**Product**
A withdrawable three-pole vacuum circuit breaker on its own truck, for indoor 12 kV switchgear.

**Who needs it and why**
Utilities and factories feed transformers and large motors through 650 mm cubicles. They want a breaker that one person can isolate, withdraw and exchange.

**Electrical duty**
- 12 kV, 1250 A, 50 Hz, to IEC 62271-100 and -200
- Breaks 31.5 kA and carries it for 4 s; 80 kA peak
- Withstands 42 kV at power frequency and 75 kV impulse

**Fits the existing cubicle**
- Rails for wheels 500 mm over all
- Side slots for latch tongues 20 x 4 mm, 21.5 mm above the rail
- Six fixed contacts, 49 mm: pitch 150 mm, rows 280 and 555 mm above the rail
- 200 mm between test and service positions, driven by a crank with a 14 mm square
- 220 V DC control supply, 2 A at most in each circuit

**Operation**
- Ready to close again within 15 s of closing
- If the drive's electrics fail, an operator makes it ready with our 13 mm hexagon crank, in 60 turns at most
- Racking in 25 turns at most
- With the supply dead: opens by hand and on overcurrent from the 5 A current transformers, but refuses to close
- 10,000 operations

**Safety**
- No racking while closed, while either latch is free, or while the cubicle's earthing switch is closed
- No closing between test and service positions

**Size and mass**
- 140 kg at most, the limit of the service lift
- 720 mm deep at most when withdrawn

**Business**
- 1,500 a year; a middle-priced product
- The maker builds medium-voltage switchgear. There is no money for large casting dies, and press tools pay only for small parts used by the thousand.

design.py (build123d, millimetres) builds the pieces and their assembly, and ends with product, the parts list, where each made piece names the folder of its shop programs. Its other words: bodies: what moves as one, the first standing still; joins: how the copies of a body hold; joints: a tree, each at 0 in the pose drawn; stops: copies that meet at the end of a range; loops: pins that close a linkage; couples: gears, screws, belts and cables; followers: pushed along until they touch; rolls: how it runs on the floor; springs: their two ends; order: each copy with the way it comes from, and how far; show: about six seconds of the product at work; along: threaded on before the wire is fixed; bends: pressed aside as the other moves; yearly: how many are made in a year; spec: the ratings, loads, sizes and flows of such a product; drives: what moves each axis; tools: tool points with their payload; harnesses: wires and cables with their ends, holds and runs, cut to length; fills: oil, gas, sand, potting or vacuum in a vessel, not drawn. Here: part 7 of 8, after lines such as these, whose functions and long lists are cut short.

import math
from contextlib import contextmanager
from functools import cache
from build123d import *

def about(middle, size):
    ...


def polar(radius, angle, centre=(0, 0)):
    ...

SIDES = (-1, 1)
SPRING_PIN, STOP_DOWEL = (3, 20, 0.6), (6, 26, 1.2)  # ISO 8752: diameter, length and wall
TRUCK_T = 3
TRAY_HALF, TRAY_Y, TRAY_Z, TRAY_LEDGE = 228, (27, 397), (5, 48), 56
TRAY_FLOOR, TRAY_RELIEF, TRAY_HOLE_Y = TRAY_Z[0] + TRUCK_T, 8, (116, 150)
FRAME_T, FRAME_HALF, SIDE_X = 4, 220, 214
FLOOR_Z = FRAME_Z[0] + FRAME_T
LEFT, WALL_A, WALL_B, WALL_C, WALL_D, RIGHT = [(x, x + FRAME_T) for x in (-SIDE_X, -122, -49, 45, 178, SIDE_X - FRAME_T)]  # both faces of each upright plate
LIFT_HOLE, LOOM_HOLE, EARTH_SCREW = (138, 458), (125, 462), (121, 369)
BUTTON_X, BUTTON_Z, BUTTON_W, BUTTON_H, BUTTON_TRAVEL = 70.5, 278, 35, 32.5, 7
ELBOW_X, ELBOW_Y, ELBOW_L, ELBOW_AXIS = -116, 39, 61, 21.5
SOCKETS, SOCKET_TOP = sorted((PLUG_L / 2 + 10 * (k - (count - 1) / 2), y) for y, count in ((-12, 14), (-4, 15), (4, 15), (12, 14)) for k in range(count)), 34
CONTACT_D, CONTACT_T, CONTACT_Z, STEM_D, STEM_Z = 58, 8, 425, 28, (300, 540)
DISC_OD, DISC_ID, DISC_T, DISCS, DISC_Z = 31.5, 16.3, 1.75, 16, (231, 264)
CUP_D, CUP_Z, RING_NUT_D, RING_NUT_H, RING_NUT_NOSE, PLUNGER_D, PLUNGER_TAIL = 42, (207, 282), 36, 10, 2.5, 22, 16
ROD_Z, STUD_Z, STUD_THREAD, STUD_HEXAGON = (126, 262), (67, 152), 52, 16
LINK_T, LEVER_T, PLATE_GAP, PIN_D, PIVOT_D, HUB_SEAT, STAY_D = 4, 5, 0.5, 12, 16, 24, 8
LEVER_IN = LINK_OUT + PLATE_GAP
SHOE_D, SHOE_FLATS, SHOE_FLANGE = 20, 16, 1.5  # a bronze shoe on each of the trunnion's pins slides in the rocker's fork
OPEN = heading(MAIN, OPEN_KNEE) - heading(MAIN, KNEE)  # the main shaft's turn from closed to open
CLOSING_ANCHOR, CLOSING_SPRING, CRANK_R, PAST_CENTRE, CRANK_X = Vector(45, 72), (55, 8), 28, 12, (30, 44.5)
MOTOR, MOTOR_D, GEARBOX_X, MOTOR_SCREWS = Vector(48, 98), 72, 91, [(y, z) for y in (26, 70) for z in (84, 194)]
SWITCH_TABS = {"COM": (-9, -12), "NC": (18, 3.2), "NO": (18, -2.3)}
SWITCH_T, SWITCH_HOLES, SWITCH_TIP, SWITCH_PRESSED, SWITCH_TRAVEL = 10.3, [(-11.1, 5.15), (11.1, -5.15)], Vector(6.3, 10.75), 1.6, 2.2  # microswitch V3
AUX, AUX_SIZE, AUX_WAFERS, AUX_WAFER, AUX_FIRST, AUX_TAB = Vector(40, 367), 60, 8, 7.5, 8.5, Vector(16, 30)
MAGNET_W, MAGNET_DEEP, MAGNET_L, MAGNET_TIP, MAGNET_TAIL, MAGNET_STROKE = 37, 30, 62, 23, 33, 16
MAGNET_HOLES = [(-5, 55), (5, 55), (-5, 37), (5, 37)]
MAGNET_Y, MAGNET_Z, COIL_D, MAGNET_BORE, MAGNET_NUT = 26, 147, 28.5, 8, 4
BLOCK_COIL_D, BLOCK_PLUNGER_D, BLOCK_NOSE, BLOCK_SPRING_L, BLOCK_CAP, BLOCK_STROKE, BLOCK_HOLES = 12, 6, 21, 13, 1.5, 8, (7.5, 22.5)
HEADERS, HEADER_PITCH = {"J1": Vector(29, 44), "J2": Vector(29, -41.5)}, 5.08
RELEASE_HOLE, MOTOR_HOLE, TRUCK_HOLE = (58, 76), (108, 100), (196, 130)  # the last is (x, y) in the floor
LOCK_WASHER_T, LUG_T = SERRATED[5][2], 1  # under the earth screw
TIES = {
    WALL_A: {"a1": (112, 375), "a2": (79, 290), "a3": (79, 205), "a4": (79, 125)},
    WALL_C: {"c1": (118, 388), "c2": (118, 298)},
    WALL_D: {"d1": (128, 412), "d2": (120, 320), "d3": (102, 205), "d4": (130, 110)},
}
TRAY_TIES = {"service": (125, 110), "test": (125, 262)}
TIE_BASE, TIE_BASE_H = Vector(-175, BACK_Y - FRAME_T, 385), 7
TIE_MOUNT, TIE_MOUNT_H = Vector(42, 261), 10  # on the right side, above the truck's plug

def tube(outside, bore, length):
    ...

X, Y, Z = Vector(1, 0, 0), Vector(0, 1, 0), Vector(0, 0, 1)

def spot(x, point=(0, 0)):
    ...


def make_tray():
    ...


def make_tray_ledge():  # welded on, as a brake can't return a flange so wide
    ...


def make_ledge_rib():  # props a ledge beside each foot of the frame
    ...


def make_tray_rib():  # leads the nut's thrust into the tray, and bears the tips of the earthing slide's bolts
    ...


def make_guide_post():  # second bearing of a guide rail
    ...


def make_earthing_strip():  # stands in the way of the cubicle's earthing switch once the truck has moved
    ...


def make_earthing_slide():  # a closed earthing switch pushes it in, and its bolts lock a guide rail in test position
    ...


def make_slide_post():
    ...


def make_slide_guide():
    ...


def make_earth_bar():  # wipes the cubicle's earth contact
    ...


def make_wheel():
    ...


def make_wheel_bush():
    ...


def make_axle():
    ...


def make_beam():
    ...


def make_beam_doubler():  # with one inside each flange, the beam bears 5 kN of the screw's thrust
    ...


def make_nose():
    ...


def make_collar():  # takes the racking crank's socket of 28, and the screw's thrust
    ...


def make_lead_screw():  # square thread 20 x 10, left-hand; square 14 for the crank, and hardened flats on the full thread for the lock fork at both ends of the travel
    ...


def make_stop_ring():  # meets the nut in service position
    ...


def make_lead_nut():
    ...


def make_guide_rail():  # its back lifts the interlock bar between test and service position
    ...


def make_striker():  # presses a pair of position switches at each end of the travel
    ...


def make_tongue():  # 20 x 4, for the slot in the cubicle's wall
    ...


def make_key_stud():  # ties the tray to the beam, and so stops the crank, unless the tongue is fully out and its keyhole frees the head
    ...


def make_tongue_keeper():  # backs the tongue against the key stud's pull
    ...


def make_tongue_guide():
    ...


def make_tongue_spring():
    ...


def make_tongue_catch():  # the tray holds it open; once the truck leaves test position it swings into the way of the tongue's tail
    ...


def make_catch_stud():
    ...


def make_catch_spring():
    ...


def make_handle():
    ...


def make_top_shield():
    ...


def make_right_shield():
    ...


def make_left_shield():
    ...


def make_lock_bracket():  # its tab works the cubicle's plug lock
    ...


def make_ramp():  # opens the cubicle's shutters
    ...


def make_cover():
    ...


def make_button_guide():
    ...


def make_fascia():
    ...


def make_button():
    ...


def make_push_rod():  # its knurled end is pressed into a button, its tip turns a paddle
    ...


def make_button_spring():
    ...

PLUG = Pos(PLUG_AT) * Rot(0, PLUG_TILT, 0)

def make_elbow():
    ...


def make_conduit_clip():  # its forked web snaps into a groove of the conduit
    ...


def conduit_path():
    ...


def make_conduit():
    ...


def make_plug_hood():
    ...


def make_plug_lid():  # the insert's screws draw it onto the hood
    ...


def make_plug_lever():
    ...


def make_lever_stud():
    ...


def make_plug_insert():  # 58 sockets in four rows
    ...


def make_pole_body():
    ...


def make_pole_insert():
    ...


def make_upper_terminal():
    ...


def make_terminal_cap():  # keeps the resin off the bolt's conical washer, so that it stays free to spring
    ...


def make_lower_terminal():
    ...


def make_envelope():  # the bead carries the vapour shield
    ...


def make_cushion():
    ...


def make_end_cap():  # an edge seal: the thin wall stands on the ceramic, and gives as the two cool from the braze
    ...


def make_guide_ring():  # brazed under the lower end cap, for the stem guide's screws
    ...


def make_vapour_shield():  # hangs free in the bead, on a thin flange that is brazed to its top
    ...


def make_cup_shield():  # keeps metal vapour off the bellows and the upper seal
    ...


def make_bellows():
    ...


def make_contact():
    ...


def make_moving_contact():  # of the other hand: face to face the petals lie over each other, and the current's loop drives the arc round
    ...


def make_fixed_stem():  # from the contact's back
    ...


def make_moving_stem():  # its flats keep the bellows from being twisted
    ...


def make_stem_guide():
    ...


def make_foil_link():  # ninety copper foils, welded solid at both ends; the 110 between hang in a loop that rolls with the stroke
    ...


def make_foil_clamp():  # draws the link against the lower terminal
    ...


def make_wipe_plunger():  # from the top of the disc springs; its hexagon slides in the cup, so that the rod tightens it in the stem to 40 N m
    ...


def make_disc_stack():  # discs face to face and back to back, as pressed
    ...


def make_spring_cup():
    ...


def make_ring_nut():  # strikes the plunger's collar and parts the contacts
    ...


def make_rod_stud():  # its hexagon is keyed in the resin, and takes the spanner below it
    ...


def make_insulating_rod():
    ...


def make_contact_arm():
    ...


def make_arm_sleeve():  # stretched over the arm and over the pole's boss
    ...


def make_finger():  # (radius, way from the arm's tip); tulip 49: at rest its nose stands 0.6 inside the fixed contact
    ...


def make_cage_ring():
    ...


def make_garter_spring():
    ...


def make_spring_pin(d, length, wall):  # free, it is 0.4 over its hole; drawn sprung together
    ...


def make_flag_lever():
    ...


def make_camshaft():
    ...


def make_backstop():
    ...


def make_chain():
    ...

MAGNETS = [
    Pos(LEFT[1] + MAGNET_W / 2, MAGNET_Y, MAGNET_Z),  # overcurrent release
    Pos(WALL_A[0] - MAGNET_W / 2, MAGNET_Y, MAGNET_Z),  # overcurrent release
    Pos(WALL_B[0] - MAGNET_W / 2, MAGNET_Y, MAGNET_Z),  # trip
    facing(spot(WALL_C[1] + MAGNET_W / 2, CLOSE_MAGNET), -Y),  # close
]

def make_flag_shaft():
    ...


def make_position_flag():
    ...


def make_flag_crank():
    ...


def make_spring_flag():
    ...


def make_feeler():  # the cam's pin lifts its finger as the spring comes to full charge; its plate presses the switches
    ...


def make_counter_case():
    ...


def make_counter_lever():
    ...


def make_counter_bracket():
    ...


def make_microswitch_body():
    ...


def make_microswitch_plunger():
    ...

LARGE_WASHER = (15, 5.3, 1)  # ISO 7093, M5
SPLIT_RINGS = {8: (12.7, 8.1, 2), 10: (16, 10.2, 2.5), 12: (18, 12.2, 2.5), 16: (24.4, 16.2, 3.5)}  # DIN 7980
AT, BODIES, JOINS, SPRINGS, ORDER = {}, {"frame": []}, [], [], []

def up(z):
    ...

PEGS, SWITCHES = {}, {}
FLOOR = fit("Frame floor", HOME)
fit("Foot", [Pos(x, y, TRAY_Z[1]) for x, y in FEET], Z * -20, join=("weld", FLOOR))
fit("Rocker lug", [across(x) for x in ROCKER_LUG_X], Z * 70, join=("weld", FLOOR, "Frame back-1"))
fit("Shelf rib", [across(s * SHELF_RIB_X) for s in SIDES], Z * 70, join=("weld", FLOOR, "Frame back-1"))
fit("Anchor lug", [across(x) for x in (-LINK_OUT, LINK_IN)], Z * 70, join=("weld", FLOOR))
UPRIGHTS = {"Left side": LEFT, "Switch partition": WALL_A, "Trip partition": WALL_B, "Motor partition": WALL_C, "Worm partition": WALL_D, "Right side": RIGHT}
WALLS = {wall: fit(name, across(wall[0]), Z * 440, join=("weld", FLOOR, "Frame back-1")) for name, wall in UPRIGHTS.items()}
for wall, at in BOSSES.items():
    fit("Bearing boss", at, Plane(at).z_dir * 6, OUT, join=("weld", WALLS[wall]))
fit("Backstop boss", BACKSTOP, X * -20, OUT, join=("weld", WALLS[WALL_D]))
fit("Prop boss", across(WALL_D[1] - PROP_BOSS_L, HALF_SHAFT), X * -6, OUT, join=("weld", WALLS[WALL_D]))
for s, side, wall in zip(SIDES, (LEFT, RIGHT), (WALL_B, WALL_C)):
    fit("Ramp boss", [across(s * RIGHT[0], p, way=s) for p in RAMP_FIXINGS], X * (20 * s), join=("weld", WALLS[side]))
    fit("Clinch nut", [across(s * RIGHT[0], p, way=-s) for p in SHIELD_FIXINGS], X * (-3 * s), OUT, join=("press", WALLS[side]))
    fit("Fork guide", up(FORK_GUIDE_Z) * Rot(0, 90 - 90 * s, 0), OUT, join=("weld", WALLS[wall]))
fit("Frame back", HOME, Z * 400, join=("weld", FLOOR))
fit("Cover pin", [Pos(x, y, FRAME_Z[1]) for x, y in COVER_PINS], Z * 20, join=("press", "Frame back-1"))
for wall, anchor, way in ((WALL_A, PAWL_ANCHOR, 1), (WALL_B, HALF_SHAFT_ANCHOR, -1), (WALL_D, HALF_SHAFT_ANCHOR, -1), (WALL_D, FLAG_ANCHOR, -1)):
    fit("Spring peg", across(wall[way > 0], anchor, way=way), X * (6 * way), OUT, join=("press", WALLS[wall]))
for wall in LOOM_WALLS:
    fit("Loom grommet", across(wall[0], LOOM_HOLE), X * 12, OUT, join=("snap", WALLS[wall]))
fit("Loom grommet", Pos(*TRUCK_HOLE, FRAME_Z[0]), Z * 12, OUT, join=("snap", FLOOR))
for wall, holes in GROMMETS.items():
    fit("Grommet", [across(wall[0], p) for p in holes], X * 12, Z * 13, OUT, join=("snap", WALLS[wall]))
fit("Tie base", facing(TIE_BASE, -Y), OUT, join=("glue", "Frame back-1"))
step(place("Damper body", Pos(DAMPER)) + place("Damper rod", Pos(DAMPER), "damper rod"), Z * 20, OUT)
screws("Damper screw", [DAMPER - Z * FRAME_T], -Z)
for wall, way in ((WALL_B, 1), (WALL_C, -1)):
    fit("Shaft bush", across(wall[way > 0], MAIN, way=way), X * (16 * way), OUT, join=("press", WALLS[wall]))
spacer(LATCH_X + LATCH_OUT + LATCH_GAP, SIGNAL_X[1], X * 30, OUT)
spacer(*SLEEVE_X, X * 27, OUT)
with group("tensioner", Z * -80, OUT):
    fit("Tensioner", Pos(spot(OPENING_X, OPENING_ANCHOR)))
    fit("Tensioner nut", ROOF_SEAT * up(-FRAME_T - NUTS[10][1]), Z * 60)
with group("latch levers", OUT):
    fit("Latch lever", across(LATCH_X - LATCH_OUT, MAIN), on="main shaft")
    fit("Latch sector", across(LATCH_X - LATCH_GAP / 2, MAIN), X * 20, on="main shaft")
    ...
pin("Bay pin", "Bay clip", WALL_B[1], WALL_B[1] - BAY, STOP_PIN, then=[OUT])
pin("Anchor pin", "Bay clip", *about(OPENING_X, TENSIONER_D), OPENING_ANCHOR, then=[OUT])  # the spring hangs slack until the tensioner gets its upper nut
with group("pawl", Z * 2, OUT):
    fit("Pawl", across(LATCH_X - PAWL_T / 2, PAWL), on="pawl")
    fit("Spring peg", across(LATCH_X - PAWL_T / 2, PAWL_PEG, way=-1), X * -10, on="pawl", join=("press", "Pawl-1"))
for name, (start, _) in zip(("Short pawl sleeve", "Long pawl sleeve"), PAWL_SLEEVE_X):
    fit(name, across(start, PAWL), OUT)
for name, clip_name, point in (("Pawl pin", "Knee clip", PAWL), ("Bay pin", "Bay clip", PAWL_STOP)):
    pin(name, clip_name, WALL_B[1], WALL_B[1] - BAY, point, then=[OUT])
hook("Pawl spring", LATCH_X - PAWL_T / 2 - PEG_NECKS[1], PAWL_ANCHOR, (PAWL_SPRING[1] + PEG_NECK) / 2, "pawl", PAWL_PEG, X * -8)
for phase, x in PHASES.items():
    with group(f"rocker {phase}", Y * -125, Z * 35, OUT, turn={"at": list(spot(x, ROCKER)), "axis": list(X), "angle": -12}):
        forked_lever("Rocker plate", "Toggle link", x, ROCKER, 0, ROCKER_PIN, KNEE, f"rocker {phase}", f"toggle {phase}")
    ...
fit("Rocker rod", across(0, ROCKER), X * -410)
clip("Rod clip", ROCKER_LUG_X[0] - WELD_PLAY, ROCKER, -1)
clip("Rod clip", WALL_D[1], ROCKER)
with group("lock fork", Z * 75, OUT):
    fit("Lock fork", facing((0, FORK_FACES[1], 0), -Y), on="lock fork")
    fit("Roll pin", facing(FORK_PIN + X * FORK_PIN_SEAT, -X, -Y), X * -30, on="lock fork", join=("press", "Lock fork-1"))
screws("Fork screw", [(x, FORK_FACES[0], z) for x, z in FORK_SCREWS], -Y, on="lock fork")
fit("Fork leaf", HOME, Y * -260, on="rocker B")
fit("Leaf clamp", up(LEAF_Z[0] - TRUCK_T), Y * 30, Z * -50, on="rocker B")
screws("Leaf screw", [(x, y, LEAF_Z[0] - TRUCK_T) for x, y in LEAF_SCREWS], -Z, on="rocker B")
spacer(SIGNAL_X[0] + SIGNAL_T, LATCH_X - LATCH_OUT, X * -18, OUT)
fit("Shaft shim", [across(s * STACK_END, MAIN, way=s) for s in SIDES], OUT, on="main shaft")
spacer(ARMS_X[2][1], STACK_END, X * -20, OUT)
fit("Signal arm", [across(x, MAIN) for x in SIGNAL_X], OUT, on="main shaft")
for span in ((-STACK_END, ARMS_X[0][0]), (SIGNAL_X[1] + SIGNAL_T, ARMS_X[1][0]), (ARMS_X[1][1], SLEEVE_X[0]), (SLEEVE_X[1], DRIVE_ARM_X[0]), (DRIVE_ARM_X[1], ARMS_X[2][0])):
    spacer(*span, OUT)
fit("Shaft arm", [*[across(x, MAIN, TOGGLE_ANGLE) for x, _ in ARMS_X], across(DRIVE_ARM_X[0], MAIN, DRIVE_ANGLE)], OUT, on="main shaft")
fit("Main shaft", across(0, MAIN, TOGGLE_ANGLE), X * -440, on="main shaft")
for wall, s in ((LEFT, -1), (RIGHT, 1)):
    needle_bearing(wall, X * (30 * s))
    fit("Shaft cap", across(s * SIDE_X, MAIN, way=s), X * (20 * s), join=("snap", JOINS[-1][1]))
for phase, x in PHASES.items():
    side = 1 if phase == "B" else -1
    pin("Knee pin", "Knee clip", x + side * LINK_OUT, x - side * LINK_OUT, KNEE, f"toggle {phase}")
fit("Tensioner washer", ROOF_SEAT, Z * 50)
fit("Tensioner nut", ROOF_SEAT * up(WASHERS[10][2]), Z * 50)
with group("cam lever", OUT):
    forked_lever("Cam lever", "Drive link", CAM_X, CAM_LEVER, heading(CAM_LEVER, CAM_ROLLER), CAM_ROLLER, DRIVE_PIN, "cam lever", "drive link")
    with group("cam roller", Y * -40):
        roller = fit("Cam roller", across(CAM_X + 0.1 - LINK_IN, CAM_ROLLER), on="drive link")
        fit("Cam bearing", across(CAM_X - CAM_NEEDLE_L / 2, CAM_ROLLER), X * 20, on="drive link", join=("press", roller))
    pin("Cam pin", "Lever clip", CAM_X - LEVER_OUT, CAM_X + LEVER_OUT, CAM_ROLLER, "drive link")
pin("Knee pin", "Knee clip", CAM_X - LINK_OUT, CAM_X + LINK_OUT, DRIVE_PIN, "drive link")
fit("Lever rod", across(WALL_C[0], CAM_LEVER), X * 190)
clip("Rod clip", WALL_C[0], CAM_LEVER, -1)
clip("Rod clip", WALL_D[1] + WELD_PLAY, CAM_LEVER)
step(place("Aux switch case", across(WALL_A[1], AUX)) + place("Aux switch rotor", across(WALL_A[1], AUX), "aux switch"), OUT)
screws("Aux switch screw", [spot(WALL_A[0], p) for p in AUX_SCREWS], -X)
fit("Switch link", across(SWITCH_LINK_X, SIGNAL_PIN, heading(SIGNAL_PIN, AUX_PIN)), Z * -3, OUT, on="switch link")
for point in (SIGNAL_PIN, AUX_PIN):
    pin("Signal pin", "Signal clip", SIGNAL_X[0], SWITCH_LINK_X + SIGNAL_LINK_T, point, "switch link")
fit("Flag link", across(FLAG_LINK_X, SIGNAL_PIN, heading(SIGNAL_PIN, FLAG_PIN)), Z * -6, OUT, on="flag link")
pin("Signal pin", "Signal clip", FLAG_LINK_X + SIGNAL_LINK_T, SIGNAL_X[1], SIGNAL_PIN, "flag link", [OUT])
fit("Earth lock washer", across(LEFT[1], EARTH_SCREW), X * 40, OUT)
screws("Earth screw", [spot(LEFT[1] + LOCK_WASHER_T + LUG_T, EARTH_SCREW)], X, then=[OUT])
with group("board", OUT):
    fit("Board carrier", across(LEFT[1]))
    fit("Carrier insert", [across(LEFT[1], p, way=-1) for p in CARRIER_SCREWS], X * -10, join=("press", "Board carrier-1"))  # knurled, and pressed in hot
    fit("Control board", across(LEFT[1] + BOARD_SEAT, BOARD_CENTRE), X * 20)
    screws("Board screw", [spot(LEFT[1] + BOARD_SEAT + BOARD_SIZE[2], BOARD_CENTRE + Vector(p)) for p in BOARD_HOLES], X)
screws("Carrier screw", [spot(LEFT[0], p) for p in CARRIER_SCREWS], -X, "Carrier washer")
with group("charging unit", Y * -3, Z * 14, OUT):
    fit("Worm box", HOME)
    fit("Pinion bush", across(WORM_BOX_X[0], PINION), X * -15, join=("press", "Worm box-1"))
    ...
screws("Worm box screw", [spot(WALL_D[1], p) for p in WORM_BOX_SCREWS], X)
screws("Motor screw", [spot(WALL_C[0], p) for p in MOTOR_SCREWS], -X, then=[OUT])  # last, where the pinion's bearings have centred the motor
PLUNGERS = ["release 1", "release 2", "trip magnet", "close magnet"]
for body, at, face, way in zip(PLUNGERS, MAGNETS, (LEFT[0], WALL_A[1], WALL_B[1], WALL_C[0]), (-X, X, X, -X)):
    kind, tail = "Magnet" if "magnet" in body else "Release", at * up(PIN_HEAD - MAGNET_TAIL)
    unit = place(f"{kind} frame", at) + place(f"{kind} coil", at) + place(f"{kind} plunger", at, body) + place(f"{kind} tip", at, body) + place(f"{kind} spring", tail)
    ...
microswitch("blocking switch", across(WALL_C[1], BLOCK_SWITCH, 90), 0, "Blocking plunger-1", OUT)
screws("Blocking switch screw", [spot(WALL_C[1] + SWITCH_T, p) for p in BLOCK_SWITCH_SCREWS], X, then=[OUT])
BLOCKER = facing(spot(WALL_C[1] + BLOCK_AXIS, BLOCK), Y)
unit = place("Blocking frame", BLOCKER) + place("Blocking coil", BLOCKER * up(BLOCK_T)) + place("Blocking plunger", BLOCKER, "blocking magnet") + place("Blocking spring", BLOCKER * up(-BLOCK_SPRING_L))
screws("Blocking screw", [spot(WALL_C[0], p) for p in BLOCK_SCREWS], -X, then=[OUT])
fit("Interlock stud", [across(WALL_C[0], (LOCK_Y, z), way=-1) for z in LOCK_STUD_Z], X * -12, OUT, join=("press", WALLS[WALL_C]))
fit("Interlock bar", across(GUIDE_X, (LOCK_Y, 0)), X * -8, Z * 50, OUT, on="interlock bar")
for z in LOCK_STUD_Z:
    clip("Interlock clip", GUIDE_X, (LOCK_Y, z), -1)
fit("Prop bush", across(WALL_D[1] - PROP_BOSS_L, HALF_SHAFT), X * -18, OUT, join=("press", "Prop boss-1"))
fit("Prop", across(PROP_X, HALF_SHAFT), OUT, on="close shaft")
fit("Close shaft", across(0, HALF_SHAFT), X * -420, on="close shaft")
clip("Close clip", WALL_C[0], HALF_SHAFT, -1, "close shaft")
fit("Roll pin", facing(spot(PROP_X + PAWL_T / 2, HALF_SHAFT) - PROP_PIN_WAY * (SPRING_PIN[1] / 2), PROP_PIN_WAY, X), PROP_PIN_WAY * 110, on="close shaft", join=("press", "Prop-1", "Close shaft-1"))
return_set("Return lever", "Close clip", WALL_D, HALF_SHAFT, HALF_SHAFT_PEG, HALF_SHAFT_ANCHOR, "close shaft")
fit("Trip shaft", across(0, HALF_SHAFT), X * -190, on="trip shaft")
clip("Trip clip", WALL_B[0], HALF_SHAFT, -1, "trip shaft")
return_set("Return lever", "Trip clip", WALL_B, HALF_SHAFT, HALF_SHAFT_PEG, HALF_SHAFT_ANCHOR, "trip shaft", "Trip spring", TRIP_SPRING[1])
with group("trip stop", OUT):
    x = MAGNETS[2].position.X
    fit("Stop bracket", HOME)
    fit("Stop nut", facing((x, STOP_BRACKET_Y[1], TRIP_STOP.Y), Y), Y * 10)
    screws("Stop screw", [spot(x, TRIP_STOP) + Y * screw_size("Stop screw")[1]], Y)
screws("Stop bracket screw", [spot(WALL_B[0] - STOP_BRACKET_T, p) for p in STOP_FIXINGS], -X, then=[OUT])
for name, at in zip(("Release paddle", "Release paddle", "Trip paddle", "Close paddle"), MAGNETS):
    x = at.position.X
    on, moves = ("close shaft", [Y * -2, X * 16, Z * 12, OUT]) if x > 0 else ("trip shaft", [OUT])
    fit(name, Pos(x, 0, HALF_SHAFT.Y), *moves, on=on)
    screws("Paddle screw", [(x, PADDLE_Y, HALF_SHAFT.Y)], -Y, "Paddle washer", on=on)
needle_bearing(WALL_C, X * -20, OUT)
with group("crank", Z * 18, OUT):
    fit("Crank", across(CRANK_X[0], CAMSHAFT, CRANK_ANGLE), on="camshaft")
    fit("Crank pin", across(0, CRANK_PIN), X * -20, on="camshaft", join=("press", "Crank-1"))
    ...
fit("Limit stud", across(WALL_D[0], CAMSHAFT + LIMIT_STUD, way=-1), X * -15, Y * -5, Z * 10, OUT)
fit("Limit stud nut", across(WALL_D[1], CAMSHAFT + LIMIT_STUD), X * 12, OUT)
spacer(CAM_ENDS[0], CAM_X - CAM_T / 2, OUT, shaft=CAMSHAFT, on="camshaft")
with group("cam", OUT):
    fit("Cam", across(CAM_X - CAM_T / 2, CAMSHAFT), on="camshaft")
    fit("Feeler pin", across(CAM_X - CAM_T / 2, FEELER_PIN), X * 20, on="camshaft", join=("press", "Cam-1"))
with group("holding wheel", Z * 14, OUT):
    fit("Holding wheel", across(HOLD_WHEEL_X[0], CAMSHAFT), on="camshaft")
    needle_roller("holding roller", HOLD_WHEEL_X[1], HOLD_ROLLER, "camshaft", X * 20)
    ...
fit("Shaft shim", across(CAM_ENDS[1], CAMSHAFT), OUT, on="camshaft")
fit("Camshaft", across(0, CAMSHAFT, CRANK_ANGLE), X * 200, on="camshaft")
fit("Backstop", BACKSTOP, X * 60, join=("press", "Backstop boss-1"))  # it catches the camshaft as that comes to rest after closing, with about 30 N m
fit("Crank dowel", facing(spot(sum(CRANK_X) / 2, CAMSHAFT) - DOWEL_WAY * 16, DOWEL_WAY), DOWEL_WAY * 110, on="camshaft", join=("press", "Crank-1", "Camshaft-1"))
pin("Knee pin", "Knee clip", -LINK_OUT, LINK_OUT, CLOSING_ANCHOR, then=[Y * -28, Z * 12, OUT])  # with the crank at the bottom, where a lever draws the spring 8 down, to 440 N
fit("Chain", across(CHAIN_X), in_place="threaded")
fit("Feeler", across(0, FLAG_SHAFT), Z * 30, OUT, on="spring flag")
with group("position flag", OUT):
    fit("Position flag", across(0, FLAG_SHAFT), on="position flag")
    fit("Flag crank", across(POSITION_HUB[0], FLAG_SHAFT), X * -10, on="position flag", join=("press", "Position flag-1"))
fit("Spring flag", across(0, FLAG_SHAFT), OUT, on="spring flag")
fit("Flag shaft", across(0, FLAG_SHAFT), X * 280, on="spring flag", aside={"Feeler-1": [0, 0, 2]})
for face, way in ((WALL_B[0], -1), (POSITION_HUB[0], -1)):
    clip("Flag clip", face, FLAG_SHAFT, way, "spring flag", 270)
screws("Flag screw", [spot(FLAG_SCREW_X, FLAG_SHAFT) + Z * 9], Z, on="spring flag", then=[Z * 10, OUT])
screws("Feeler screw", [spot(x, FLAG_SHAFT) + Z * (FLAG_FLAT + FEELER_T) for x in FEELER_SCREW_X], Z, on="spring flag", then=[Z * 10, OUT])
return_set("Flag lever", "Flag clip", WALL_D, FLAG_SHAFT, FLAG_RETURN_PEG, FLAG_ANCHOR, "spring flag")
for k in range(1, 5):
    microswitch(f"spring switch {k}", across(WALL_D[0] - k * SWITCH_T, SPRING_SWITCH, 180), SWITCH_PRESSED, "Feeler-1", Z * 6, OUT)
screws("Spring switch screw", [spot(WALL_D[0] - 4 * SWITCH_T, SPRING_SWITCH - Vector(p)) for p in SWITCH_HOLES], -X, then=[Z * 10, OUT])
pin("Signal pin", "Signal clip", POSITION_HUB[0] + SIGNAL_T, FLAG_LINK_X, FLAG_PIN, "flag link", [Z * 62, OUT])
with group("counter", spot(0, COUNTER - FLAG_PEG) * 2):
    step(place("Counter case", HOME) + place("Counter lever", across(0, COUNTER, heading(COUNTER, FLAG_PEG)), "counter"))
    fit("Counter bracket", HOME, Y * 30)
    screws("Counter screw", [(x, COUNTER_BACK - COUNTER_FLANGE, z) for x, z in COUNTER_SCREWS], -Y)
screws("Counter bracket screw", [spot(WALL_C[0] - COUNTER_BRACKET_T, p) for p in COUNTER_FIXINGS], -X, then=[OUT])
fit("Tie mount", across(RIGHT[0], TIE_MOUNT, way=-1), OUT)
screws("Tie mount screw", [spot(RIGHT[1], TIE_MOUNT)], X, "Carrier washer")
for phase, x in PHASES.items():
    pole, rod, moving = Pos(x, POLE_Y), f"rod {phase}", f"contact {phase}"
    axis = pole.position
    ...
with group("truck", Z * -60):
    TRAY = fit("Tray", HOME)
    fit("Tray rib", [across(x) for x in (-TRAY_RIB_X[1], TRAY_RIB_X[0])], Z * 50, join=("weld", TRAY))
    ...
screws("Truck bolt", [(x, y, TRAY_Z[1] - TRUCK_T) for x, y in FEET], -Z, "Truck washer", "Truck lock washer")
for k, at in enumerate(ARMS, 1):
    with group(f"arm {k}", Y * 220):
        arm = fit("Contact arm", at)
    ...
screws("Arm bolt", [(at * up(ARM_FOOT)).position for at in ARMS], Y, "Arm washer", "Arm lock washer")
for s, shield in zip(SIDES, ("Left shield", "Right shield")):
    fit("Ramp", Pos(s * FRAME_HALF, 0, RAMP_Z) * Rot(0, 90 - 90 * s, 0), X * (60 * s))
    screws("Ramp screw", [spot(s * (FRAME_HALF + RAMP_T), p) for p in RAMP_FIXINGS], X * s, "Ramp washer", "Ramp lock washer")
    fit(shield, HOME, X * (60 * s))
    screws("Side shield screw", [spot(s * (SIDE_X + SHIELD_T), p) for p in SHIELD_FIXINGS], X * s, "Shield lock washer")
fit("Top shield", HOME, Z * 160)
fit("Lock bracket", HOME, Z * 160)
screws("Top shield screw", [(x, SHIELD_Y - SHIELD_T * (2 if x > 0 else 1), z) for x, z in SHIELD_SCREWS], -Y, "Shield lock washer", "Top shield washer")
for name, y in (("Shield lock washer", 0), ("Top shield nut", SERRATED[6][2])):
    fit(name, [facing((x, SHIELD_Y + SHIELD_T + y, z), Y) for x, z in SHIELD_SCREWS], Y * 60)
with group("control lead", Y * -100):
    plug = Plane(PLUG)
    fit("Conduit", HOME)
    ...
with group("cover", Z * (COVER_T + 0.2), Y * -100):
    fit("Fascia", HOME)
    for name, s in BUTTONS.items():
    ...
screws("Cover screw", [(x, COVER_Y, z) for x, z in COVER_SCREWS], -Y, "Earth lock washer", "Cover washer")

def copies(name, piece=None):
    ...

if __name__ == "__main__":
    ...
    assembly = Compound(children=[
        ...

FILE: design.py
        *copies("Camshaft", make_camshaft()),  # Camshaft
        *copies("Backstop", make_backstop()),  # Backstop
        *copies("Chain", make_chain()),  # Chain
        *copies("Feeler", make_feeler()),  # Feeler
        *copies("Position flag", make_position_flag()),  # Position flag
        *copies("Flag crank", make_flag_crank()),  # Flag crank
        *copies("Spring flag", make_spring_flag()),  # Spring flag
        *copies("Flag shaft", make_flag_shaft()),  # Flag shaft
        *copies("Flag lever", make_flag_lever()),  # Flag lever
        *copies("Microswitch body", make_microswitch_body()),  # Microswitch body
        *copies("Microswitch plunger", make_microswitch_plunger()),  # Microswitch plunger
        *copies("Counter case", make_counter_case()),  # Counter case
        *copies("Counter lever", make_counter_lever()),  # Counter lever
        *copies("Counter bracket", make_counter_bracket()),  # Counter bracket
        *copies("Envelope", make_envelope()),  # Envelope
        *copies("Vapour shield", make_vapour_shield()),  # Vapour shield
        *copies("Fixed stem", make_fixed_stem()),  # Fixed stem
        *copies("Cup shield", make_cup_shield()),  # Cup shield
        *copies("Contact", make_contact()),  # Contact
        *copies("Moving contact", make_moving_contact()),  # Moving contact
        *copies("End cap", make_end_cap()),  # End cap
        *copies("Moving stem", make_moving_stem()),  # Moving stem
        *copies("Bellows", make_bellows()),  # Bellows
        *copies("Cushion", make_cushion()),  # Cushion
        *copies("Upper terminal", make_upper_terminal()),  # Upper terminal
        *copies("Terminal cap", make_terminal_cap()),  # Terminal cap
        *copies("Lower terminal", make_lower_terminal()),  # Lower terminal
        *copies("Pole insert", make_pole_insert()),  # Pole insert
        *copies("Pole body", make_pole_body()),  # Pole body
        *copies("Stem guide", make_stem_guide()),  # Stem guide
        *copies("Guide ring", make_guide_ring()),  # Guide ring
        *copies("Foil link", make_foil_link()),  # Foil link
        *copies("Foil clamp", make_foil_clamp()),  # Foil clamp
        *copies("Spring cup", make_spring_cup()),  # Spring cup
        *copies("Rod stud", make_rod_stud()),  # Rod stud
        *copies("Insulating rod", make_insulating_rod()),  # Insulating rod
        *copies("Disc stack", make_disc_stack()),  # Disc stack
        *copies("Wipe plunger", make_wipe_plunger()),  # Wipe plunger
        *copies("Ring nut", make_ring_nut()),  # Ring nut
        *copies("Tray", make_tray()),  # Tray
        *copies("Tray rib", make_tray_rib()),  # Tray rib
        *copies("Guide post", make_guide_post()),  # Guide post
        *copies("Ledge rib", make_ledge_rib()),  # Ledge rib
        *copies("Tray ledge", make_tray_ledge()),  # Tray ledge
        *copies("Earthing strip", make_earthing_strip()),  # Earthing strip
        *copies("Earth bar", make_earth_bar()),  # Earth bar
        *copies("Wheel", make_wheel()),  # Wheel
        *copies("Wheel bush", make_wheel_bush()),  # Wheel bush
        *copies("Axle", make_axle()),  # Axle
        *copies("Lead nut", make_lead_nut()),  # Lead nut
        *copies("Beam", make_beam()),  # Beam
        *copies("Beam doubler", make_beam_doubler()),  # Beam doubler
        *copies("Tongue keeper", make_tongue_keeper()),  # Tongue keeper
        *copies("Key stud", make_key_stud()),  # Key stud
        *copies("Guide rail", make_guide_rail()),  # Guide rail
        *copies("Tongue guide", make_tongue_guide()),  # Tongue guide
        *copies("Tongue spring", make_tongue_spring()),  # Tongue spring
        *copies("Tongue", make_tongue()),  # Tongue
        *copies("Handle", make_handle()),  # Handle
        *copies("Nose", make_nose()),  # Nose
        *copies("Lead screw", make_lead_screw()),  # Lead screw
        *copies("Stop ring", make_stop_ring()),  # Stop ring
        *copies("Collar", make_collar()),  # Collar
        *copies("Striker", make_striker()),  # Striker
        *copies("Catch stud", make_catch_stud()),  # Catch stud
        *copies("Catch spring", make_catch_spring()),  # Catch spring
        *copies("Tongue catch", make_tongue_catch()),  # Tongue catch
        *copies("Slide post", make_slide_post()),  # Slide post
        *copies("Slide guide", make_slide_guide()),  # Slide guide
        *copies("Earthing slide", make_earthing_slide()),  # Earthing slide
        *copies("Contact arm", make_contact_arm()),  # Contact arm
        *copies("Cage ring", make_cage_ring()),  # Cage ring
        *copies("Finger", make_finger()),  # Finger
        *copies("Garter spring", make_garter_spring()),  # Garter spring
        *copies("Arm sleeve", make_arm_sleeve()),  # Arm sleeve
        *copies("Ramp", make_ramp()),  # Ramp
        *copies("Left shield", make_left_shield()),  # Left shield
        *copies("Right shield", make_right_shield()),  # Right shield
        *copies("Top shield", make_top_shield()),  # Top shield
        *copies("Lock bracket", make_lock_bracket()),  # Lock bracket
        *copies("Conduit", make_conduit()),  # Conduit
        *copies("Elbow", make_elbow()),  # Elbow
        *copies("Conduit clip", make_conduit_clip()),  # Conduit clip
        *copies("Plug hood", make_plug_hood()),  # Plug hood
        *copies("Plug insert", make_plug_insert()),  # Plug insert
        *copies("Plug lid", make_plug_lid()),  # Plug lid
        *copies("Plug lever", make_plug_lever()),  # Plug lever
        *copies("Lever stud", make_lever_stud()),  # Lever stud
        *copies("Fascia", make_fascia()),  # Fascia
        *copies("Open button", make_button()),  # Open button
        *copies("Button spring", make_button_spring()),  # Button spring
        *copies("Close button", make_button()),  # Close button
        *copies("Push rod", make_push_rod()),  # Push rod
        *copies("Cover", make_cover()),  # Cover
        *copies("Button guide", make_button_guide()),  # Button guide
        *copies("Clinch nut"),  # Clinch nut
        *copies("Damper screw"),  # Damper screw
        *copies("Roller clip"),  # Roller clip
        *copies("Eye washer"),  # Eye washer
        *copies("Opening clip"),  # Opening clip
        *copies("Bay clip"),  # Bay clip
        *copies("Lever clip"),  # Lever clip
        *copies("Rod clip"),  # Rod clip
        *copies("Fork screw"),  # Fork screw
        *copies("Leaf screw"),  # Leaf screw
        *copies("Tensioner washer"),  # Tensioner washer
        *copies("Tensioner nut"),  # Tensioner nut
        *copies("Tie mount screw"),  # Tie mount screw
        *copies("Knee clip"),  # Knee clip
        *copies("Aux switch screw"),  # Aux switch screw
        *copies("Signal clip"),  # Signal clip
        *copies("Earth screw"),  # Earth screw
        *copies("Carrier insert"),  # Carrier insert
        *copies("Board screw"),  # Board screw
        *copies("Carrier washer"),  # Carrier washer
        *copies("Carrier screw"),  # Carrier screw
        *copies("Motor screw"),  # Motor screw
        *copies("Worm box screw"),  # Worm box screw
        *copies("Magnet washer"),  # Magnet washer
        *copies("Magnet screw"),  # Magnet screw
        *copies("Blocking screw"),  # Blocking screw
        *copies("Blocking switch screw"),  # Blocking switch screw
        *copies("Interlock clip"),  # Interlock clip
        *copies("Close clip"),  # Close clip
        *copies("Trip clip"),  # Trip clip
        *copies("Stop nut"),  # Stop nut
        *copies("Stop screw"),  # Stop screw
        *copies("Stop bracket screw"),  # Stop bracket screw
        *copies("Paddle washer"),  # Paddle washer
        *copies("Paddle screw"),  # Paddle screw
        *copies("Feeler pin"),  # Feeler pin
        *copies("Crank dowel"),  # Crank dowel
        *copies("Drive pawl stop"),  # Drive pawl stop
        *copies("Crank clip"),  # Crank clip
        *copies("Limit stud nut"),  # Limit stud nut
        *copies("Flag clip"),  # Flag clip
        *copies("Flag screw"),  # Flag screw
        *copies("Feeler screw"),  # Feeler screw
        *copies("Spring switch screw"),  # Spring switch screw
        *copies("Counter screw"),  # Counter screw
        *copies("Counter bracket screw"),  # Counter bracket screw
        *copies("Terminal bolt"),  # Terminal bolt
        *copies("Foil washer"),  # Foil washer
        *copies("Foil screw"),  # Foil screw
        *copies("Stem washer"),  # Stem washer
        *copies("Guide screw"),  # Guide screw
        *copies("Pole lock washer"),  # Pole lock washer
        *copies("Pole bolt"),  # Pole bolt
        *copies("Rod nut"),  # Rod nut
        *copies("Earth bar screw"),  # Earth bar screw
        *copies("Earth bar nut"),  # Earth bar nut
        *copies("Axle nut"),  # Axle nut
        *copies("Lead nut screw"),  # Lead nut screw
        *copies("Handle screw"),  # Handle screw
        *copies("Nose screw"),  # Nose screw
        *copies("Stop dowel", make_spring_pin(*STOP_DOWEL)),  # Stop dowel
        *copies("Collar washer"),  # Collar washer
        *copies("Collar bolt"),  # Collar bolt
        *copies("Striker screw"),  # Striker screw
        *copies("Position switch screw"),  # Position switch screw
        *copies("Position switch washer"),  # Position switch washer
        *copies("Position switch nut"),  # Position switch nut
        *copies("Key stud nut"),  # Key stud nut
        *copies("Catch clip"),  # Catch clip
        *copies("Slide screw"),  # Slide screw
        *copies("Truck washer"),  # Truck washer
        *copies("Truck lock washer"),  # Truck lock washer
        *copies("Truck bolt"),  # Truck bolt
        *copies("Arm washer"),  # Arm washer
        *copies("Arm lock washer"),  # Arm lock washer
        *copies("Arm bolt"),  # Arm bolt
        *copies("Ramp washer"),  # Ramp washer
        *copies("Ramp lock washer"),  # Ramp lock washer
        *copies("Ramp screw"),  # Ramp screw
        *copies("Side shield screw"),  # Side shield screw
        *copies("Shield lock washer"),  # Shield lock washer
        *copies("Top shield washer"),  # Top shield washer
        *copies("Top shield screw"),  # Top shield screw
        *copies("Top shield nut"),  # Top shield nut
        *copies("Plug screw"),  # Plug screw
        *copies("Fascia screw"),  # Fascia screw
        *copies("Cover washer", tube(*LARGE_WASHER)),  # Cover washer
        *copies("Cover screw"),  # Cover screw
    ])


# ---------------------------------------------------------------- product


def made(material, finish, *names, **more):
    return {name: {"folder": name.lower().replace(" ", "_"), "material": material, "finish": finish, **more} for name in names}


def bought(name, sold_as, material, finish, grams, **more):
    return {name: {"bought": sold_as, "material": material, "finish": finish, "grams": grams, **more}}


def thread(d, pitch, start, end, male=False):
    return {"male": male, "d": d, "pitch": pitch, "from": list(start), "to": list(end)}


def solenoid(kind, sold_as):
    holes = [thread(4, 0.7, spot(s * MAGNET_W / 2, p), spot(s * (MAGNET_W / 2 - 3), p)) for s in SIDES for p in MAGNET_HOLES]
    return {
        **bought(f"{kind} frame", sold_as, "steel DC01", ZINC, 125, threads=holes),
        **bought(f"{kind} coil", sold_as, "copper", "#d98a12 plastic", 170),
        **bought(f"{kind} plunger", sold_as, "mild steel S235", ZINC, 40),
        **bought(f"{kind} tip", sold_as, "brass C360", "brass", 5),
        **bought(f"{kind} spring", sold_as, "spring steel", ZINC, 1.1),
    }


def lock_washer(d):
    outside, bore, t = SPLIT_RINGS[d]
    grams = round(7.85e-3 * math.pi * (outside - t) * t**2, 1)
    return {"bought": f"spring lock washer M{d}, DIN 7980, square section, {bore} x {outside} x {t}", "material": "spring steel", "finish": ZINC, "grams": grams}


def joint(kind, moves, at, axis, span=None, on="frame", name=None, **more):
    return {"name": name or moves, "type": kind, "on": on, "moves": moves, "at": list(at), "axis": list(axis), **({"range": list(span)} if span else {}), **more}


def pivot(moves, x, point, span=None, **more):
    return joint("hinge", moves, spot(x, point), X, span, **more)


def stops(name, values, *between):
    return [{"joint": name, "at": value, "between": list(between)} for value in values]


def loop(a, b, x, point, along=None):
    return {"between": [a, b], "at": list(spot(x, point)), "axis": list(X), **({"type": "slot", "along": list(spot(0, along.normalized()))} if along else {})}


GREY, RED, PLUG_GREY = "#c5ccd6 paint", "#6b0f16 plastic", "#aeb1af plastic"
ZINC, YELLOW_ZINC, BLACK = "zinc steel", "#b9a05a zinc steel", "blackened steel"
MOTOR_UNIT = "DC gear motor 220 V 70 W, spur gearbox, 16 rpm, 22 N m, shaft 20 h6, hardened to 60 HRC"
DAMPER_UNIT = "hydraulic shock absorber 24 x 90, stroke 12, 30 J"
AUX_UNIT = "rotary auxiliary switch, 8 make and 8 break contacts, 220 V 10 A"
SWITCH_UNIT = "snap-action microswitch V3, plunger, contact gap 3 mm, 5 A 250 V DC, tabs 4.8"
COUNTER_UNIT = "mechanical stroke counter, 5 digits"
BLOCKING_UNIT = "pull solenoid 220 V DC 3 W, continuous, frame 30 x 20 x 16, stroke 8, 1 N"
ROD_OVER = 0.8  # what the overshoot adds to the stroke
SHOE_X, SHOE_ENDS = LEVER_IN + LEVER_T / 2, about(0, SHOE_D / 2)  # where a shoe bears in the fork
HAND_TURN = 720
DISCHARGED = PAST_CENTRE - 180  # the camshaft's turn to the crank's bottom
COASTED = DISCHARGED - 72  # what is left over from closing carries it so far, and there the backstop holds it
OPENED, UNBLOCKED = {"open button": BUTTON_TRAVEL, "main shaft": OPEN}, {"blocking magnet": BLOCK_STROKE}
FIRST = {
    **dict.fromkeys(("close button", "close magnet"), {"after": UNBLOCKED}),
    **dict.fromkeys(("release 1", "release 2"), {"after": {"trip magnet": MAGNET_STROKE}}),  # each trips by itself, on its own paddle
}

# Control supply: 220 V DC from the cubicle, whose miniature breakers protect it, through plug, conduit and board.
# Motor, 0.5 A: through two spring switches; at full charge the second one brakes it through a resistor.
# Close magnet, 1 A: through a spring switch, the blocking switch, a break contact of the auxiliary switch and the anti-pump relay.
# Blocking magnet, 15 mA: through a break contact of the auxiliary switch, and the truck's two interlock switches, which are
# wired crosswise and conduct only while one of them is pressed. Between the positions it drops out, and its switch opens the close circuit.
# Trip magnet, 1 A: through a make contact of the auxiliary switch.
# Overcurrent releases, 5 A each: from the cubicle's current transformers.
# Position switches, fourth spring switch and spare auxiliary contacts: signals, back through the plug.
TERMINALS = {  # of the board, in turn: net, and where its wire goes
    "J1": [
        ("COMMON", "plug.3"), ("COMMON", "make bottom.1"), ("HOLD", "make top.1"), ("RETURN", "break top.1"),
        ("FREE", "break bottom.1"), ("FREE", "close.6"), ("READY", "close.5"), ("READY", "S3 NO.1"),
        ("CLOSE_IN", "plug.2"), ("CLOSE_P", "close.1"), ("CLOSE_N", "close.2"), ("CLOSE_N", "S3 COM.1"),
        ("SIGNAL", "plug.4"), ("SIGNAL", "S4 COM.1"), ("CHARGED", "S4 NO.1"), ("CHARGED", "plug.5"),
    ],
    "J2": [
        ("BLOCK_IN", "plug.6"), ("BLOCK_P", "close.3"), ("BLOCK_N", "close.4"), ("BLOCK_N", "break bottom.2"),
        ("TRIP_IN", "plug.7"), ("TRIP_P", "trip.1"), ("TRIP_N", "trip.2"), ("TRIP_N", "make bottom.2"),
        ("MOTOR_IN", "S1 NC.1"), ("MOTOR_P", "motor.1"), ("MOTOR_N", "motor.2"), ("MOTOR_N", "S2 COM.1"),
        ("BRAKE", "S2 NO.1"), ("FEED_P", "plug.8"), ("FEED_P", "S1 COM.1"),
    ],
}
AMPS = {"HOLD": 0.01, "BLOCK": 0.015, "SIGNAL": 0.2, "CHARGED": 0.2, "FEED": 0.5, "MOTOR": 0.5}  # the other nets: 1
WIRE, RELEASE_WIRE, EARTH_WIRE = "0.75 mm2 black", "1.5 mm2 black", "1.5 mm2 green-yellow"
SPRING_CONTACTS = {"S1": ["NC"], "S2": ["NC", "NO"], "S3": ["NO"], "S4": ["NO"]}
TRUCK_TABS = [f"{name} {tab}" for name in TRAY_TIES for tab in ("COM", "NO")]
TRUCK_LOCK = [("BLOCK_OPEN", "plug.5", "test lock COM.1"), ("BLOCK_TEST", "test lock NO.1", "service lock NC.1"), ("BLOCK_SERVICE", "test lock NC.1", "service lock NO.1"), ("BLOCK_OUT", "plug.6", "service lock COM.1")]
SPARE_TABS = [(f"{kind.upper()}{k}_{side.upper()}", f"{kind} {side}.{k}") for kind in ("make", "break") for k in range(3, AUX_WAFERS + 1) for side in ("top", "bottom")]
DIRECT = [  # wires that pass the board by
    ("FEED_N", "S2 NC.1", WIRE, AMPS["FEED"]),
    ("BLOCK_OUT", "truck.6", WIRE, AMPS["BLOCK"]),
    ("TRIP_OUT", "make top.2", WIRE, 1),
    *[(net, f"release.{k}", RELEASE_WIRE, 5) for k, net in enumerate(("CT1_K", "CT1_L", "CT2_K", "CT2_L"), 1)],
    *[(tab.upper(), f"truck.{k}", WIRE, 0.2) for k, tab in enumerate(TRUCK_TABS, 1)],
    *[(net, tab, WIRE, 0.2) for net, tab in SPARE_TABS],
]
FIRST_DIRECT = 9  # socket of the plug
WIRED_SOCKETS = SOCKETS[1 - FIRST_DIRECT - len(DIRECT) :]  # those next to the gland stay empty
TRUCK_PLUG = spot(RIGHT[0] - TIE_MOUNT_H - 3.7, TIE_MOUNT) - Z * 42
BULLETS = {  # crimped joints between the loom and the units' own leads: place, way to the unit, row
    "release": (spot(-88, RELEASE_HOLE), -X, Z),
    "trip": (Vector(-72, 62, 122), Z, X),
    "close": (Vector(56, 118, 348), -Z, Y),
    "motor": (Vector(190, 100, 165), -Z, Y),
}


def wire_end(on, by, at, out, **more):
    return {"on": on, "by": by, "at": list(at), "out": list(out), **more}

def switch_ends(name, switch, *contacts, by="spade"):
    """A spade's wire leaves along the tab, a flag's across it."""
    k = list(SWITCHES).index(switch)
    at, ends = Plane(AT["Microswitch body"][k]), {}
    for tab, along in (("COM", -at.y_dir), *[(contact, at.x_dir) for contact in contacts]):
        out, row = (along, at.z_dir) if by == "spade" else (at.z_dir, along)
        ends[f"{name} {tab}"] = wire_end(f"Microswitch body-{k + 1}", f"{by} 4.8", at.from_local_coords((*SWITCH_TABS[tab], SWITCH_T / 2)), out, row=list(row))
    return ends


def bullets(unit, way, mates):
    at, out, row = BULLETS[unit]
    return {"by": "bullet", "at": list(at), "out": list(out * way), "row": list(row), "pitch": 5.5, "mates": mates, "fitted_in_place": True}


def coil_ends(*names):
    return {name: wire_end(BODIES[name][0].replace("plunger", "coil"), "lead", (at * Pos(0, COIL_D / 2, 10)).position, Plane(at).y_dir, row=list(X), pitch=3.5) for name, at in zip(PLUNGERS, MAGNETS) if name in names}


def leads(unit, ends, holds, *runs):
    """The wires that come with a magnet or the motor, as far as their bullets."""
    pins = [f"{name}.{k}" for name, end in ends.items() for k in ((1, 2) if end["by"] == "lead" else (1,))]
    wires = [[net, f"loom.{k}", goal, *size] for k, goal in enumerate(pins, 1) for net, _, bullet, *size in CONTROL_LOOM["wires"] if bullet == f"{unit}.{k}"]
    return {"name": f"{unit.title()} leads", "after": "@control lead", "ends": {"loom": bullets(unit, 1, f"Control loom.{unit}"), **ends}, "holds": holds, "runs": list(runs), "wires": wires}


def breakout(at, along):
    return {"at": list(at), "along": list(along)}


def wall_ties(wall, **bundles):
    """Ties on a partition's right face, round bundles of the given diameters."""
    return {name: {"tie": WALLS[wall], **breakout(spot(wall[1] + d / 2 + 0.3, TIES[wall][name]), -Z)} for name, d in bundles.items()}


def in_grommet(name, copy, along):
    return {"by": f"{name}-{copy}", **breakout((AT[name][copy - 1] * up(FRAME_T / 2)).position, along)}


def taped(*via):
    return {"via": list(via), "cover": "tape"}


CONTROL_LOOM = {
    "name": "Control loom",
    "after": "@control lead",
    "ends": {
        "plug": wire_end("Plug insert-1", "solder", (PLUG * Pos(70, 0, SOCKET_TOP)).position, Plane(PLUG).z_dir * 0.6 - Plane(PLUG).x_dir, pins={str(k): list((PLUG * Pos(*p, SOCKET_TOP)).position) for k, p in enumerate(WIRED_SOCKETS, 1)}, after="Plug hood-1"),
        **{ref: {"board": "Control board-1", "ref": ref, "fitted_in_place": True, "keyed": "coding keys in the headers"} for ref in HEADERS},
        "earth": wire_end("Earth screw-1", "ring M5", spot(LEFT[1] + LOCK_WASHER_T, EARTH_SCREW), Z, row=list(X)),
        **{f"{kind} {side}": wire_end("Aux switch case-1", "spade 6.3", spot(WALL_A[1] + AUX_FIRST + AUX_WAFERS * AUX_WAFER / 2, AUX + Vector(u * AUX_TAB.X, v * AUX_TAB.Y)), Z * v, row=list(X), pitch=AUX_WAFER) for kind, u in zip(("make", "break"), SIDES) for side, v in zip(("bottom", "top"), SIDES)},
        **{name: end for k, (switch, contacts) in enumerate(SPRING_CONTACTS.items(), 1) for name, end in switch_ends(switch, f"spring switch {k}", *contacts).items()},
        **{unit: bullets(unit, -1, f"{unit.title()} leads.loom") for unit in BULLETS},
        "truck": {"by": "Mini-Fit 2x3", "at": list(TRUCK_PLUG), "out": list(Z), "row": list(Y), "mates": "Truck loom.plug", "fitted_in_place": True},
    },
    "holds": {
        "neck": breakout((-74, ELBOW_Y, 480), -Z),
        "fork": breakout((-81, 77, 458), Y),
        "under": breakout((-80, 76, 304), -Y),
        "board": breakout((-170, 145, 428), (-0.45, 0.25, -1)),
        "base": {"tie": "Tie base-1", **breakout(TIE_BASE - Y * (TIE_BASE_H + 5.8), -Z)},
        "mount": {"tie": "Tie mount-1", **breakout(spot(TRUCK_PLUG.X, TIE_MOUNT), -Z)},
        "top": breakout(spot(105, LOOM_HOLE), X),
        "switches": breakout((157.4, 66, 472), -Y),
        "wall a": in_grommet("Loom grommet", 1, (1, -0.3, 0.1)),
        "wall b": in_grommet("Loom grommet", 2, (1, 0.45, 0)),
        "wall c": in_grommet("Loom grommet", 3, (1, 0, -0.15)),
        **wall_ties(WALL_A, a1=14.5, a2=9, a3=9, a4=9),
        **wall_ties(WALL_C, c1=7.5),
        **wall_ties(WALL_D, d1=8.5, d2=8.5, d3=5.5),
    },
    "runs": [
        {"via": ["plug", 624, *[list(conduit_path() @ (k / 12)) for k in range(12, -1, -1)], "neck"], "cover": "ties"},
        ["neck", 48, "fork"],
        taped("neck", 80, "make top"),
        taped("neck", 80, "break top"),
        taped("fork", 68, "wall a", 67, "board", 45, "base"),
        ["board", 72, "J1"],
        ["board", 74, "earth"],
        ["base", 105, "J2"],
        taped("fork", 102, "a1", 96, "a2", 88, "a3", 83, "a4"),
        taped("a1", 92, "under"),
        ["under", 65, "make bottom"],
        ["under", 32, "break bottom"],
        ["a4", 75, [-95, 76, 96], "trip"],
        ["a4", 110, [-95, 82, 84], [-62, 72, 76], "release"],
        taped("fork", 63, "wall b", 97, "wall c", 59, "top"),
        taped("wall c", 98, [72, 124, 430], "c1"),
        ["c1", 28, "close"],
        taped("top", 100, [150, 105, 476], "switches"),
        *[["switches", 47 if tab == "COM" else 60, f"{switch} {tab}"] for switch, contacts in SPRING_CONTACTS.items() for tab in ("COM", *contacts)],
        taped("top", 130, list(spot(WALL_D[1], LOOM_HOLE)), [202, 128, 445], "d1", 96, "d2", 122, "d3"),
        ["d2", 113, "mount", 32, "truck"],
        ["d3", 28, "motor"],
    ],
    "wires": [
        ["PE", "plug.1", "earth.1", EARTH_WIRE],
        ["BLOCK_OPEN", "break top.2", "truck.5", WIRE, AMPS["BLOCK"]],
        *[[net, f"{ref}.{k}", goal, WIRE, AMPS.get(net.split("_")[0], 1)] for ref, row in TERMINALS.items() for k, (net, goal) in enumerate(row, 1)],
        *[[net, f"plug.{k}", *rest] for k, (net, *rest) in enumerate(DIRECT, FIRST_DIRECT)],
    ],
}
TRUCK_LOOM = {
    "name": "Truck loom",
    "after": "Position switch nut-4",
    "ends": {
        "plug": {"by": "Mini-Fit 2x3", "at": list(TRUCK_PLUG), "out": list(-Z), "row": list(Y), "mates": "Control loom.truck", "fitted_in_place": True, "after": "@control lead"},
        **switch_ends("test", "test switch", "NO"),
        **switch_ends("service", "service switch", "NO"),
        **switch_ends("test lock", "test interlock", "NC", "NO"),
        **switch_ends("service lock", "service interlock", "NC", "NO"),
    },
    "holds": {
        "d4": {**wall_ties(WALL_D, d4=7.5)["d4"], "after": "@control lead"},
        "tray": breakout((165, TRUCK_HOLE[1], 16), -X),
        **{name: {"tie": TRAY, **breakout((*p, TRAY_FLOOR + 3), Y)} for name, p in TRAY_TIES.items()},
    },
    "runs": [
        taped("plug", 150, [200, 85, 158], "d4", 115, [*TRUCK_HOLE, FLOOR_Z], [*TRUCK_HOLE, TRAY_Z[1] - TRUCK_T], "tray"),
        taped("tray", 55, "service"),
        taped("tray", 145, "test"),
        ["service", 48, "service NO"],
        ["service", 125, [90, 50, 13], "service COM"],
        ["test", 70, "test NO"],
        ["test", 145, [90, 344, 13], "test COM"],
        *[[name, length, f"{name} lock {tab}"] for name, length in (("service", 52), ("test", 72)) for tab in ("NC", "NO")],
        ["service", 128, [90, 50, 23], "service lock COM"],
        ["test", 148, [90, 344, 23], "test lock COM"],
    ],
    "wires": [*[[tab.upper(), f"plug.{k}", f"{tab}.1", WIRE, 0.2] for k, tab in enumerate(TRUCK_TABS, 1)], *[[*wire, WIRE, AMPS["BLOCK"]] for wire in TRUCK_LOCK]],
}
UNIT_LEADS = [
    leads(
        "release", coil_ends("release 1", "release 2"), {"fork": breakout(spot(WALL_A[0] - 10, RELEASE_HOLE), -X)},
        ["loom", 31, "fork"],
        ["fork", 140, [-185, 58, 90], "release 1"],
        ["fork", 100, [-150, 56, 100], "release 2"],
    ),
    leads("trip", coil_ends("trip magnet"), {}, ["loom", 35, "trip magnet"]),
    leads(
        "close",
        {
            **coil_ends("close magnet"),
            "blocking magnet": wire_end("Blocking coil-1", "lead", (BLOCKER * Pos(BLOCK_COIL_D / 2, 0, 8)).position, X, row=list(Y), pitch=3),
            **switch_ends("S5", "blocking switch", "NO", by="flag"),
        },
        wall_ties(WALL_C, c2=7),
        ["loom", 38, "c2"],
        ["c2", 85, [73, 122, 262], "close magnet"],
        ["c2", 70, [73, 106, 272], "blocking magnet"],
        ["c2", 100, [72, 126, 268], [74, 148, 248], "S5 COM"],
        ["c2", 65, [68, 126, 272], "S5 NO"],
    ),
    leads("motor", {"motor": wire_end("Motor case-1", "lead", spot(155, polar(MOTOR_D / 2, 0, MOTOR)), Y, row=list(X), pitch=3)}, {}, ["loom", 100, [196, 106, 118], list(spot(WALL_D[0], MOTOR_HOLE)), "motor"]),
]

product = {
    "name": "Withdrawable vacuum circuit breaker 12 kV 1250 A",
    "yearly": 1500,
    "pieces": {
        # truck
        **made("mild steel S235", ZINC, "Tray", "Tray rib", "Tray ledge", "Ledge rib", "Guide post", "Earthing strip", "Nose", "Guide rail", "Striker", "Tongue guide", "Tongue catch", "Earthing slide", "Slide post", "Slide guide", "Ramp"),
        **made("structural steel S355", ZINC, "Beam", "Beam doubler", "Tongue", "Tongue keeper"),
        **made("steel C45", ZINC, "Wheel", "Axle", "Lead screw", "Stop ring", "Collar", "Key stud"),
        **made("mild steel S235", "chrome", "Handle"),
        **made("phosphor bronze", "bronze", "Lead nut", "Worm wheel", "Sprocket sleeve", "Crank bush", "Anchor bush", "Trunnion shoe"),
        **made("cast iron", "steel", "Worm bush", "Pinion bush", "Worm box cover"),
        **made("copper", "copper", "Earth bar", "Fixed stem", "Vapour shield"),
        **bought("Wheel bush", "wrapped composite bush 14 x 16 x 15", "sintered bronze", "bronze", 5.3),
        # frame, shields and cover
        **made("mild steel S235", GREY, "Frame back", "Frame floor", *UPRIGHTS, "Rocker lug", "Shelf rib", "Anchor lug", "Fork guide", "Bearing boss", "Backstop boss", "Prop boss", "Ramp boss", "Foot", "Button guide"),
        **made("steel DC01", GREY, "Top shield", "Left shield", "Right shield", "Lock bracket", "Cover"),
        **made("ABS V0", "#dfe3ea plastic", "Fascia", "Board carrier"),
        **made("HDPE", "#c5c8d2 plastic", "Shaft cap"),
        **made("ABS", "#b5202c plastic", "Open button", folder="button"),
        **made("ABS", "#3f8a56 plastic", "Close button", folder="button"),
        # control lead
        **made("PA6-GF30 V0", PLUG_GREY, "Elbow", "Plug hood", "Plug lid", "Plug lever"),
        **made("PA6", PLUG_GREY, "Conduit clip", "Lever stud"),
        **bought("Conduit", "corrugated conduit 35 x 28, coated steel, 460 long", "PVC", "#5f5c5c paint", 190),
        **bought("Plug insert", "socket insert, 58 ways, 250 V 10 A", "PBT-GF30", "grey plastic", 210),
        # poles
        **made("cast epoxy", RED, "Pole body", "Insulating rod"),
        **made("silicone", RED, "Arm sleeve", "Cushion"),
        **made("ceramic Al2O3", "white plastic", "Envelope"),
        **made("stainless steel 304", "stainless steel", "End cap", "Guide ring", "Cup shield", "Foil clamp", "Cage ring"),
        **made("stainless steel 316", "stainless steel", "Bellows"),
        **made("copper-chromium contact", "copper", "Contact", "Moving contact"),
        **made("copper", "silver", "Upper terminal", "Lower terminal", "Contact arm", "Finger"),
        **made("laminated busbar copper", "copper", "Foil link", flexible=True),
        **made("copper", "copper", "Moving stem", threads=[thread(12, 1.75, Z * 0, Z * 22)]),
        **made("brass C360", "brass", "Pole insert", "Terminal cap"),
        **made("PA6", "white plastic", "Stem guide"),
        **made("steel C45", ZINC, "Rod stud", threads=[thread(12, 1.75, Z * 0, Z * (STUD_THREAD - 3), True)]),
        **made("steel C45", ZINC, "Wipe plunger", threads=[thread(12, 1.75, Z * (STEM_Z[0] - DISC_Z[1] - 4), Z * (STEM_Z[0] - DISC_Z[1] + 18), True)]),
        **made("steel C45", ZINC, "Spring cup", threads=[thread(RING_NUT_D, 1.5, Z * (CUP_Z[1] - CUP_Z[0]), Z * (CUP_Z[1] - CUP_Z[0] - RING_NUT_H))]),
        **made("steel C45", ZINC, "Ring nut", threads=[thread(RING_NUT_D, 1.5, Z * RING_NUT_NOSE, Z * RING_NUT_H, True)]),
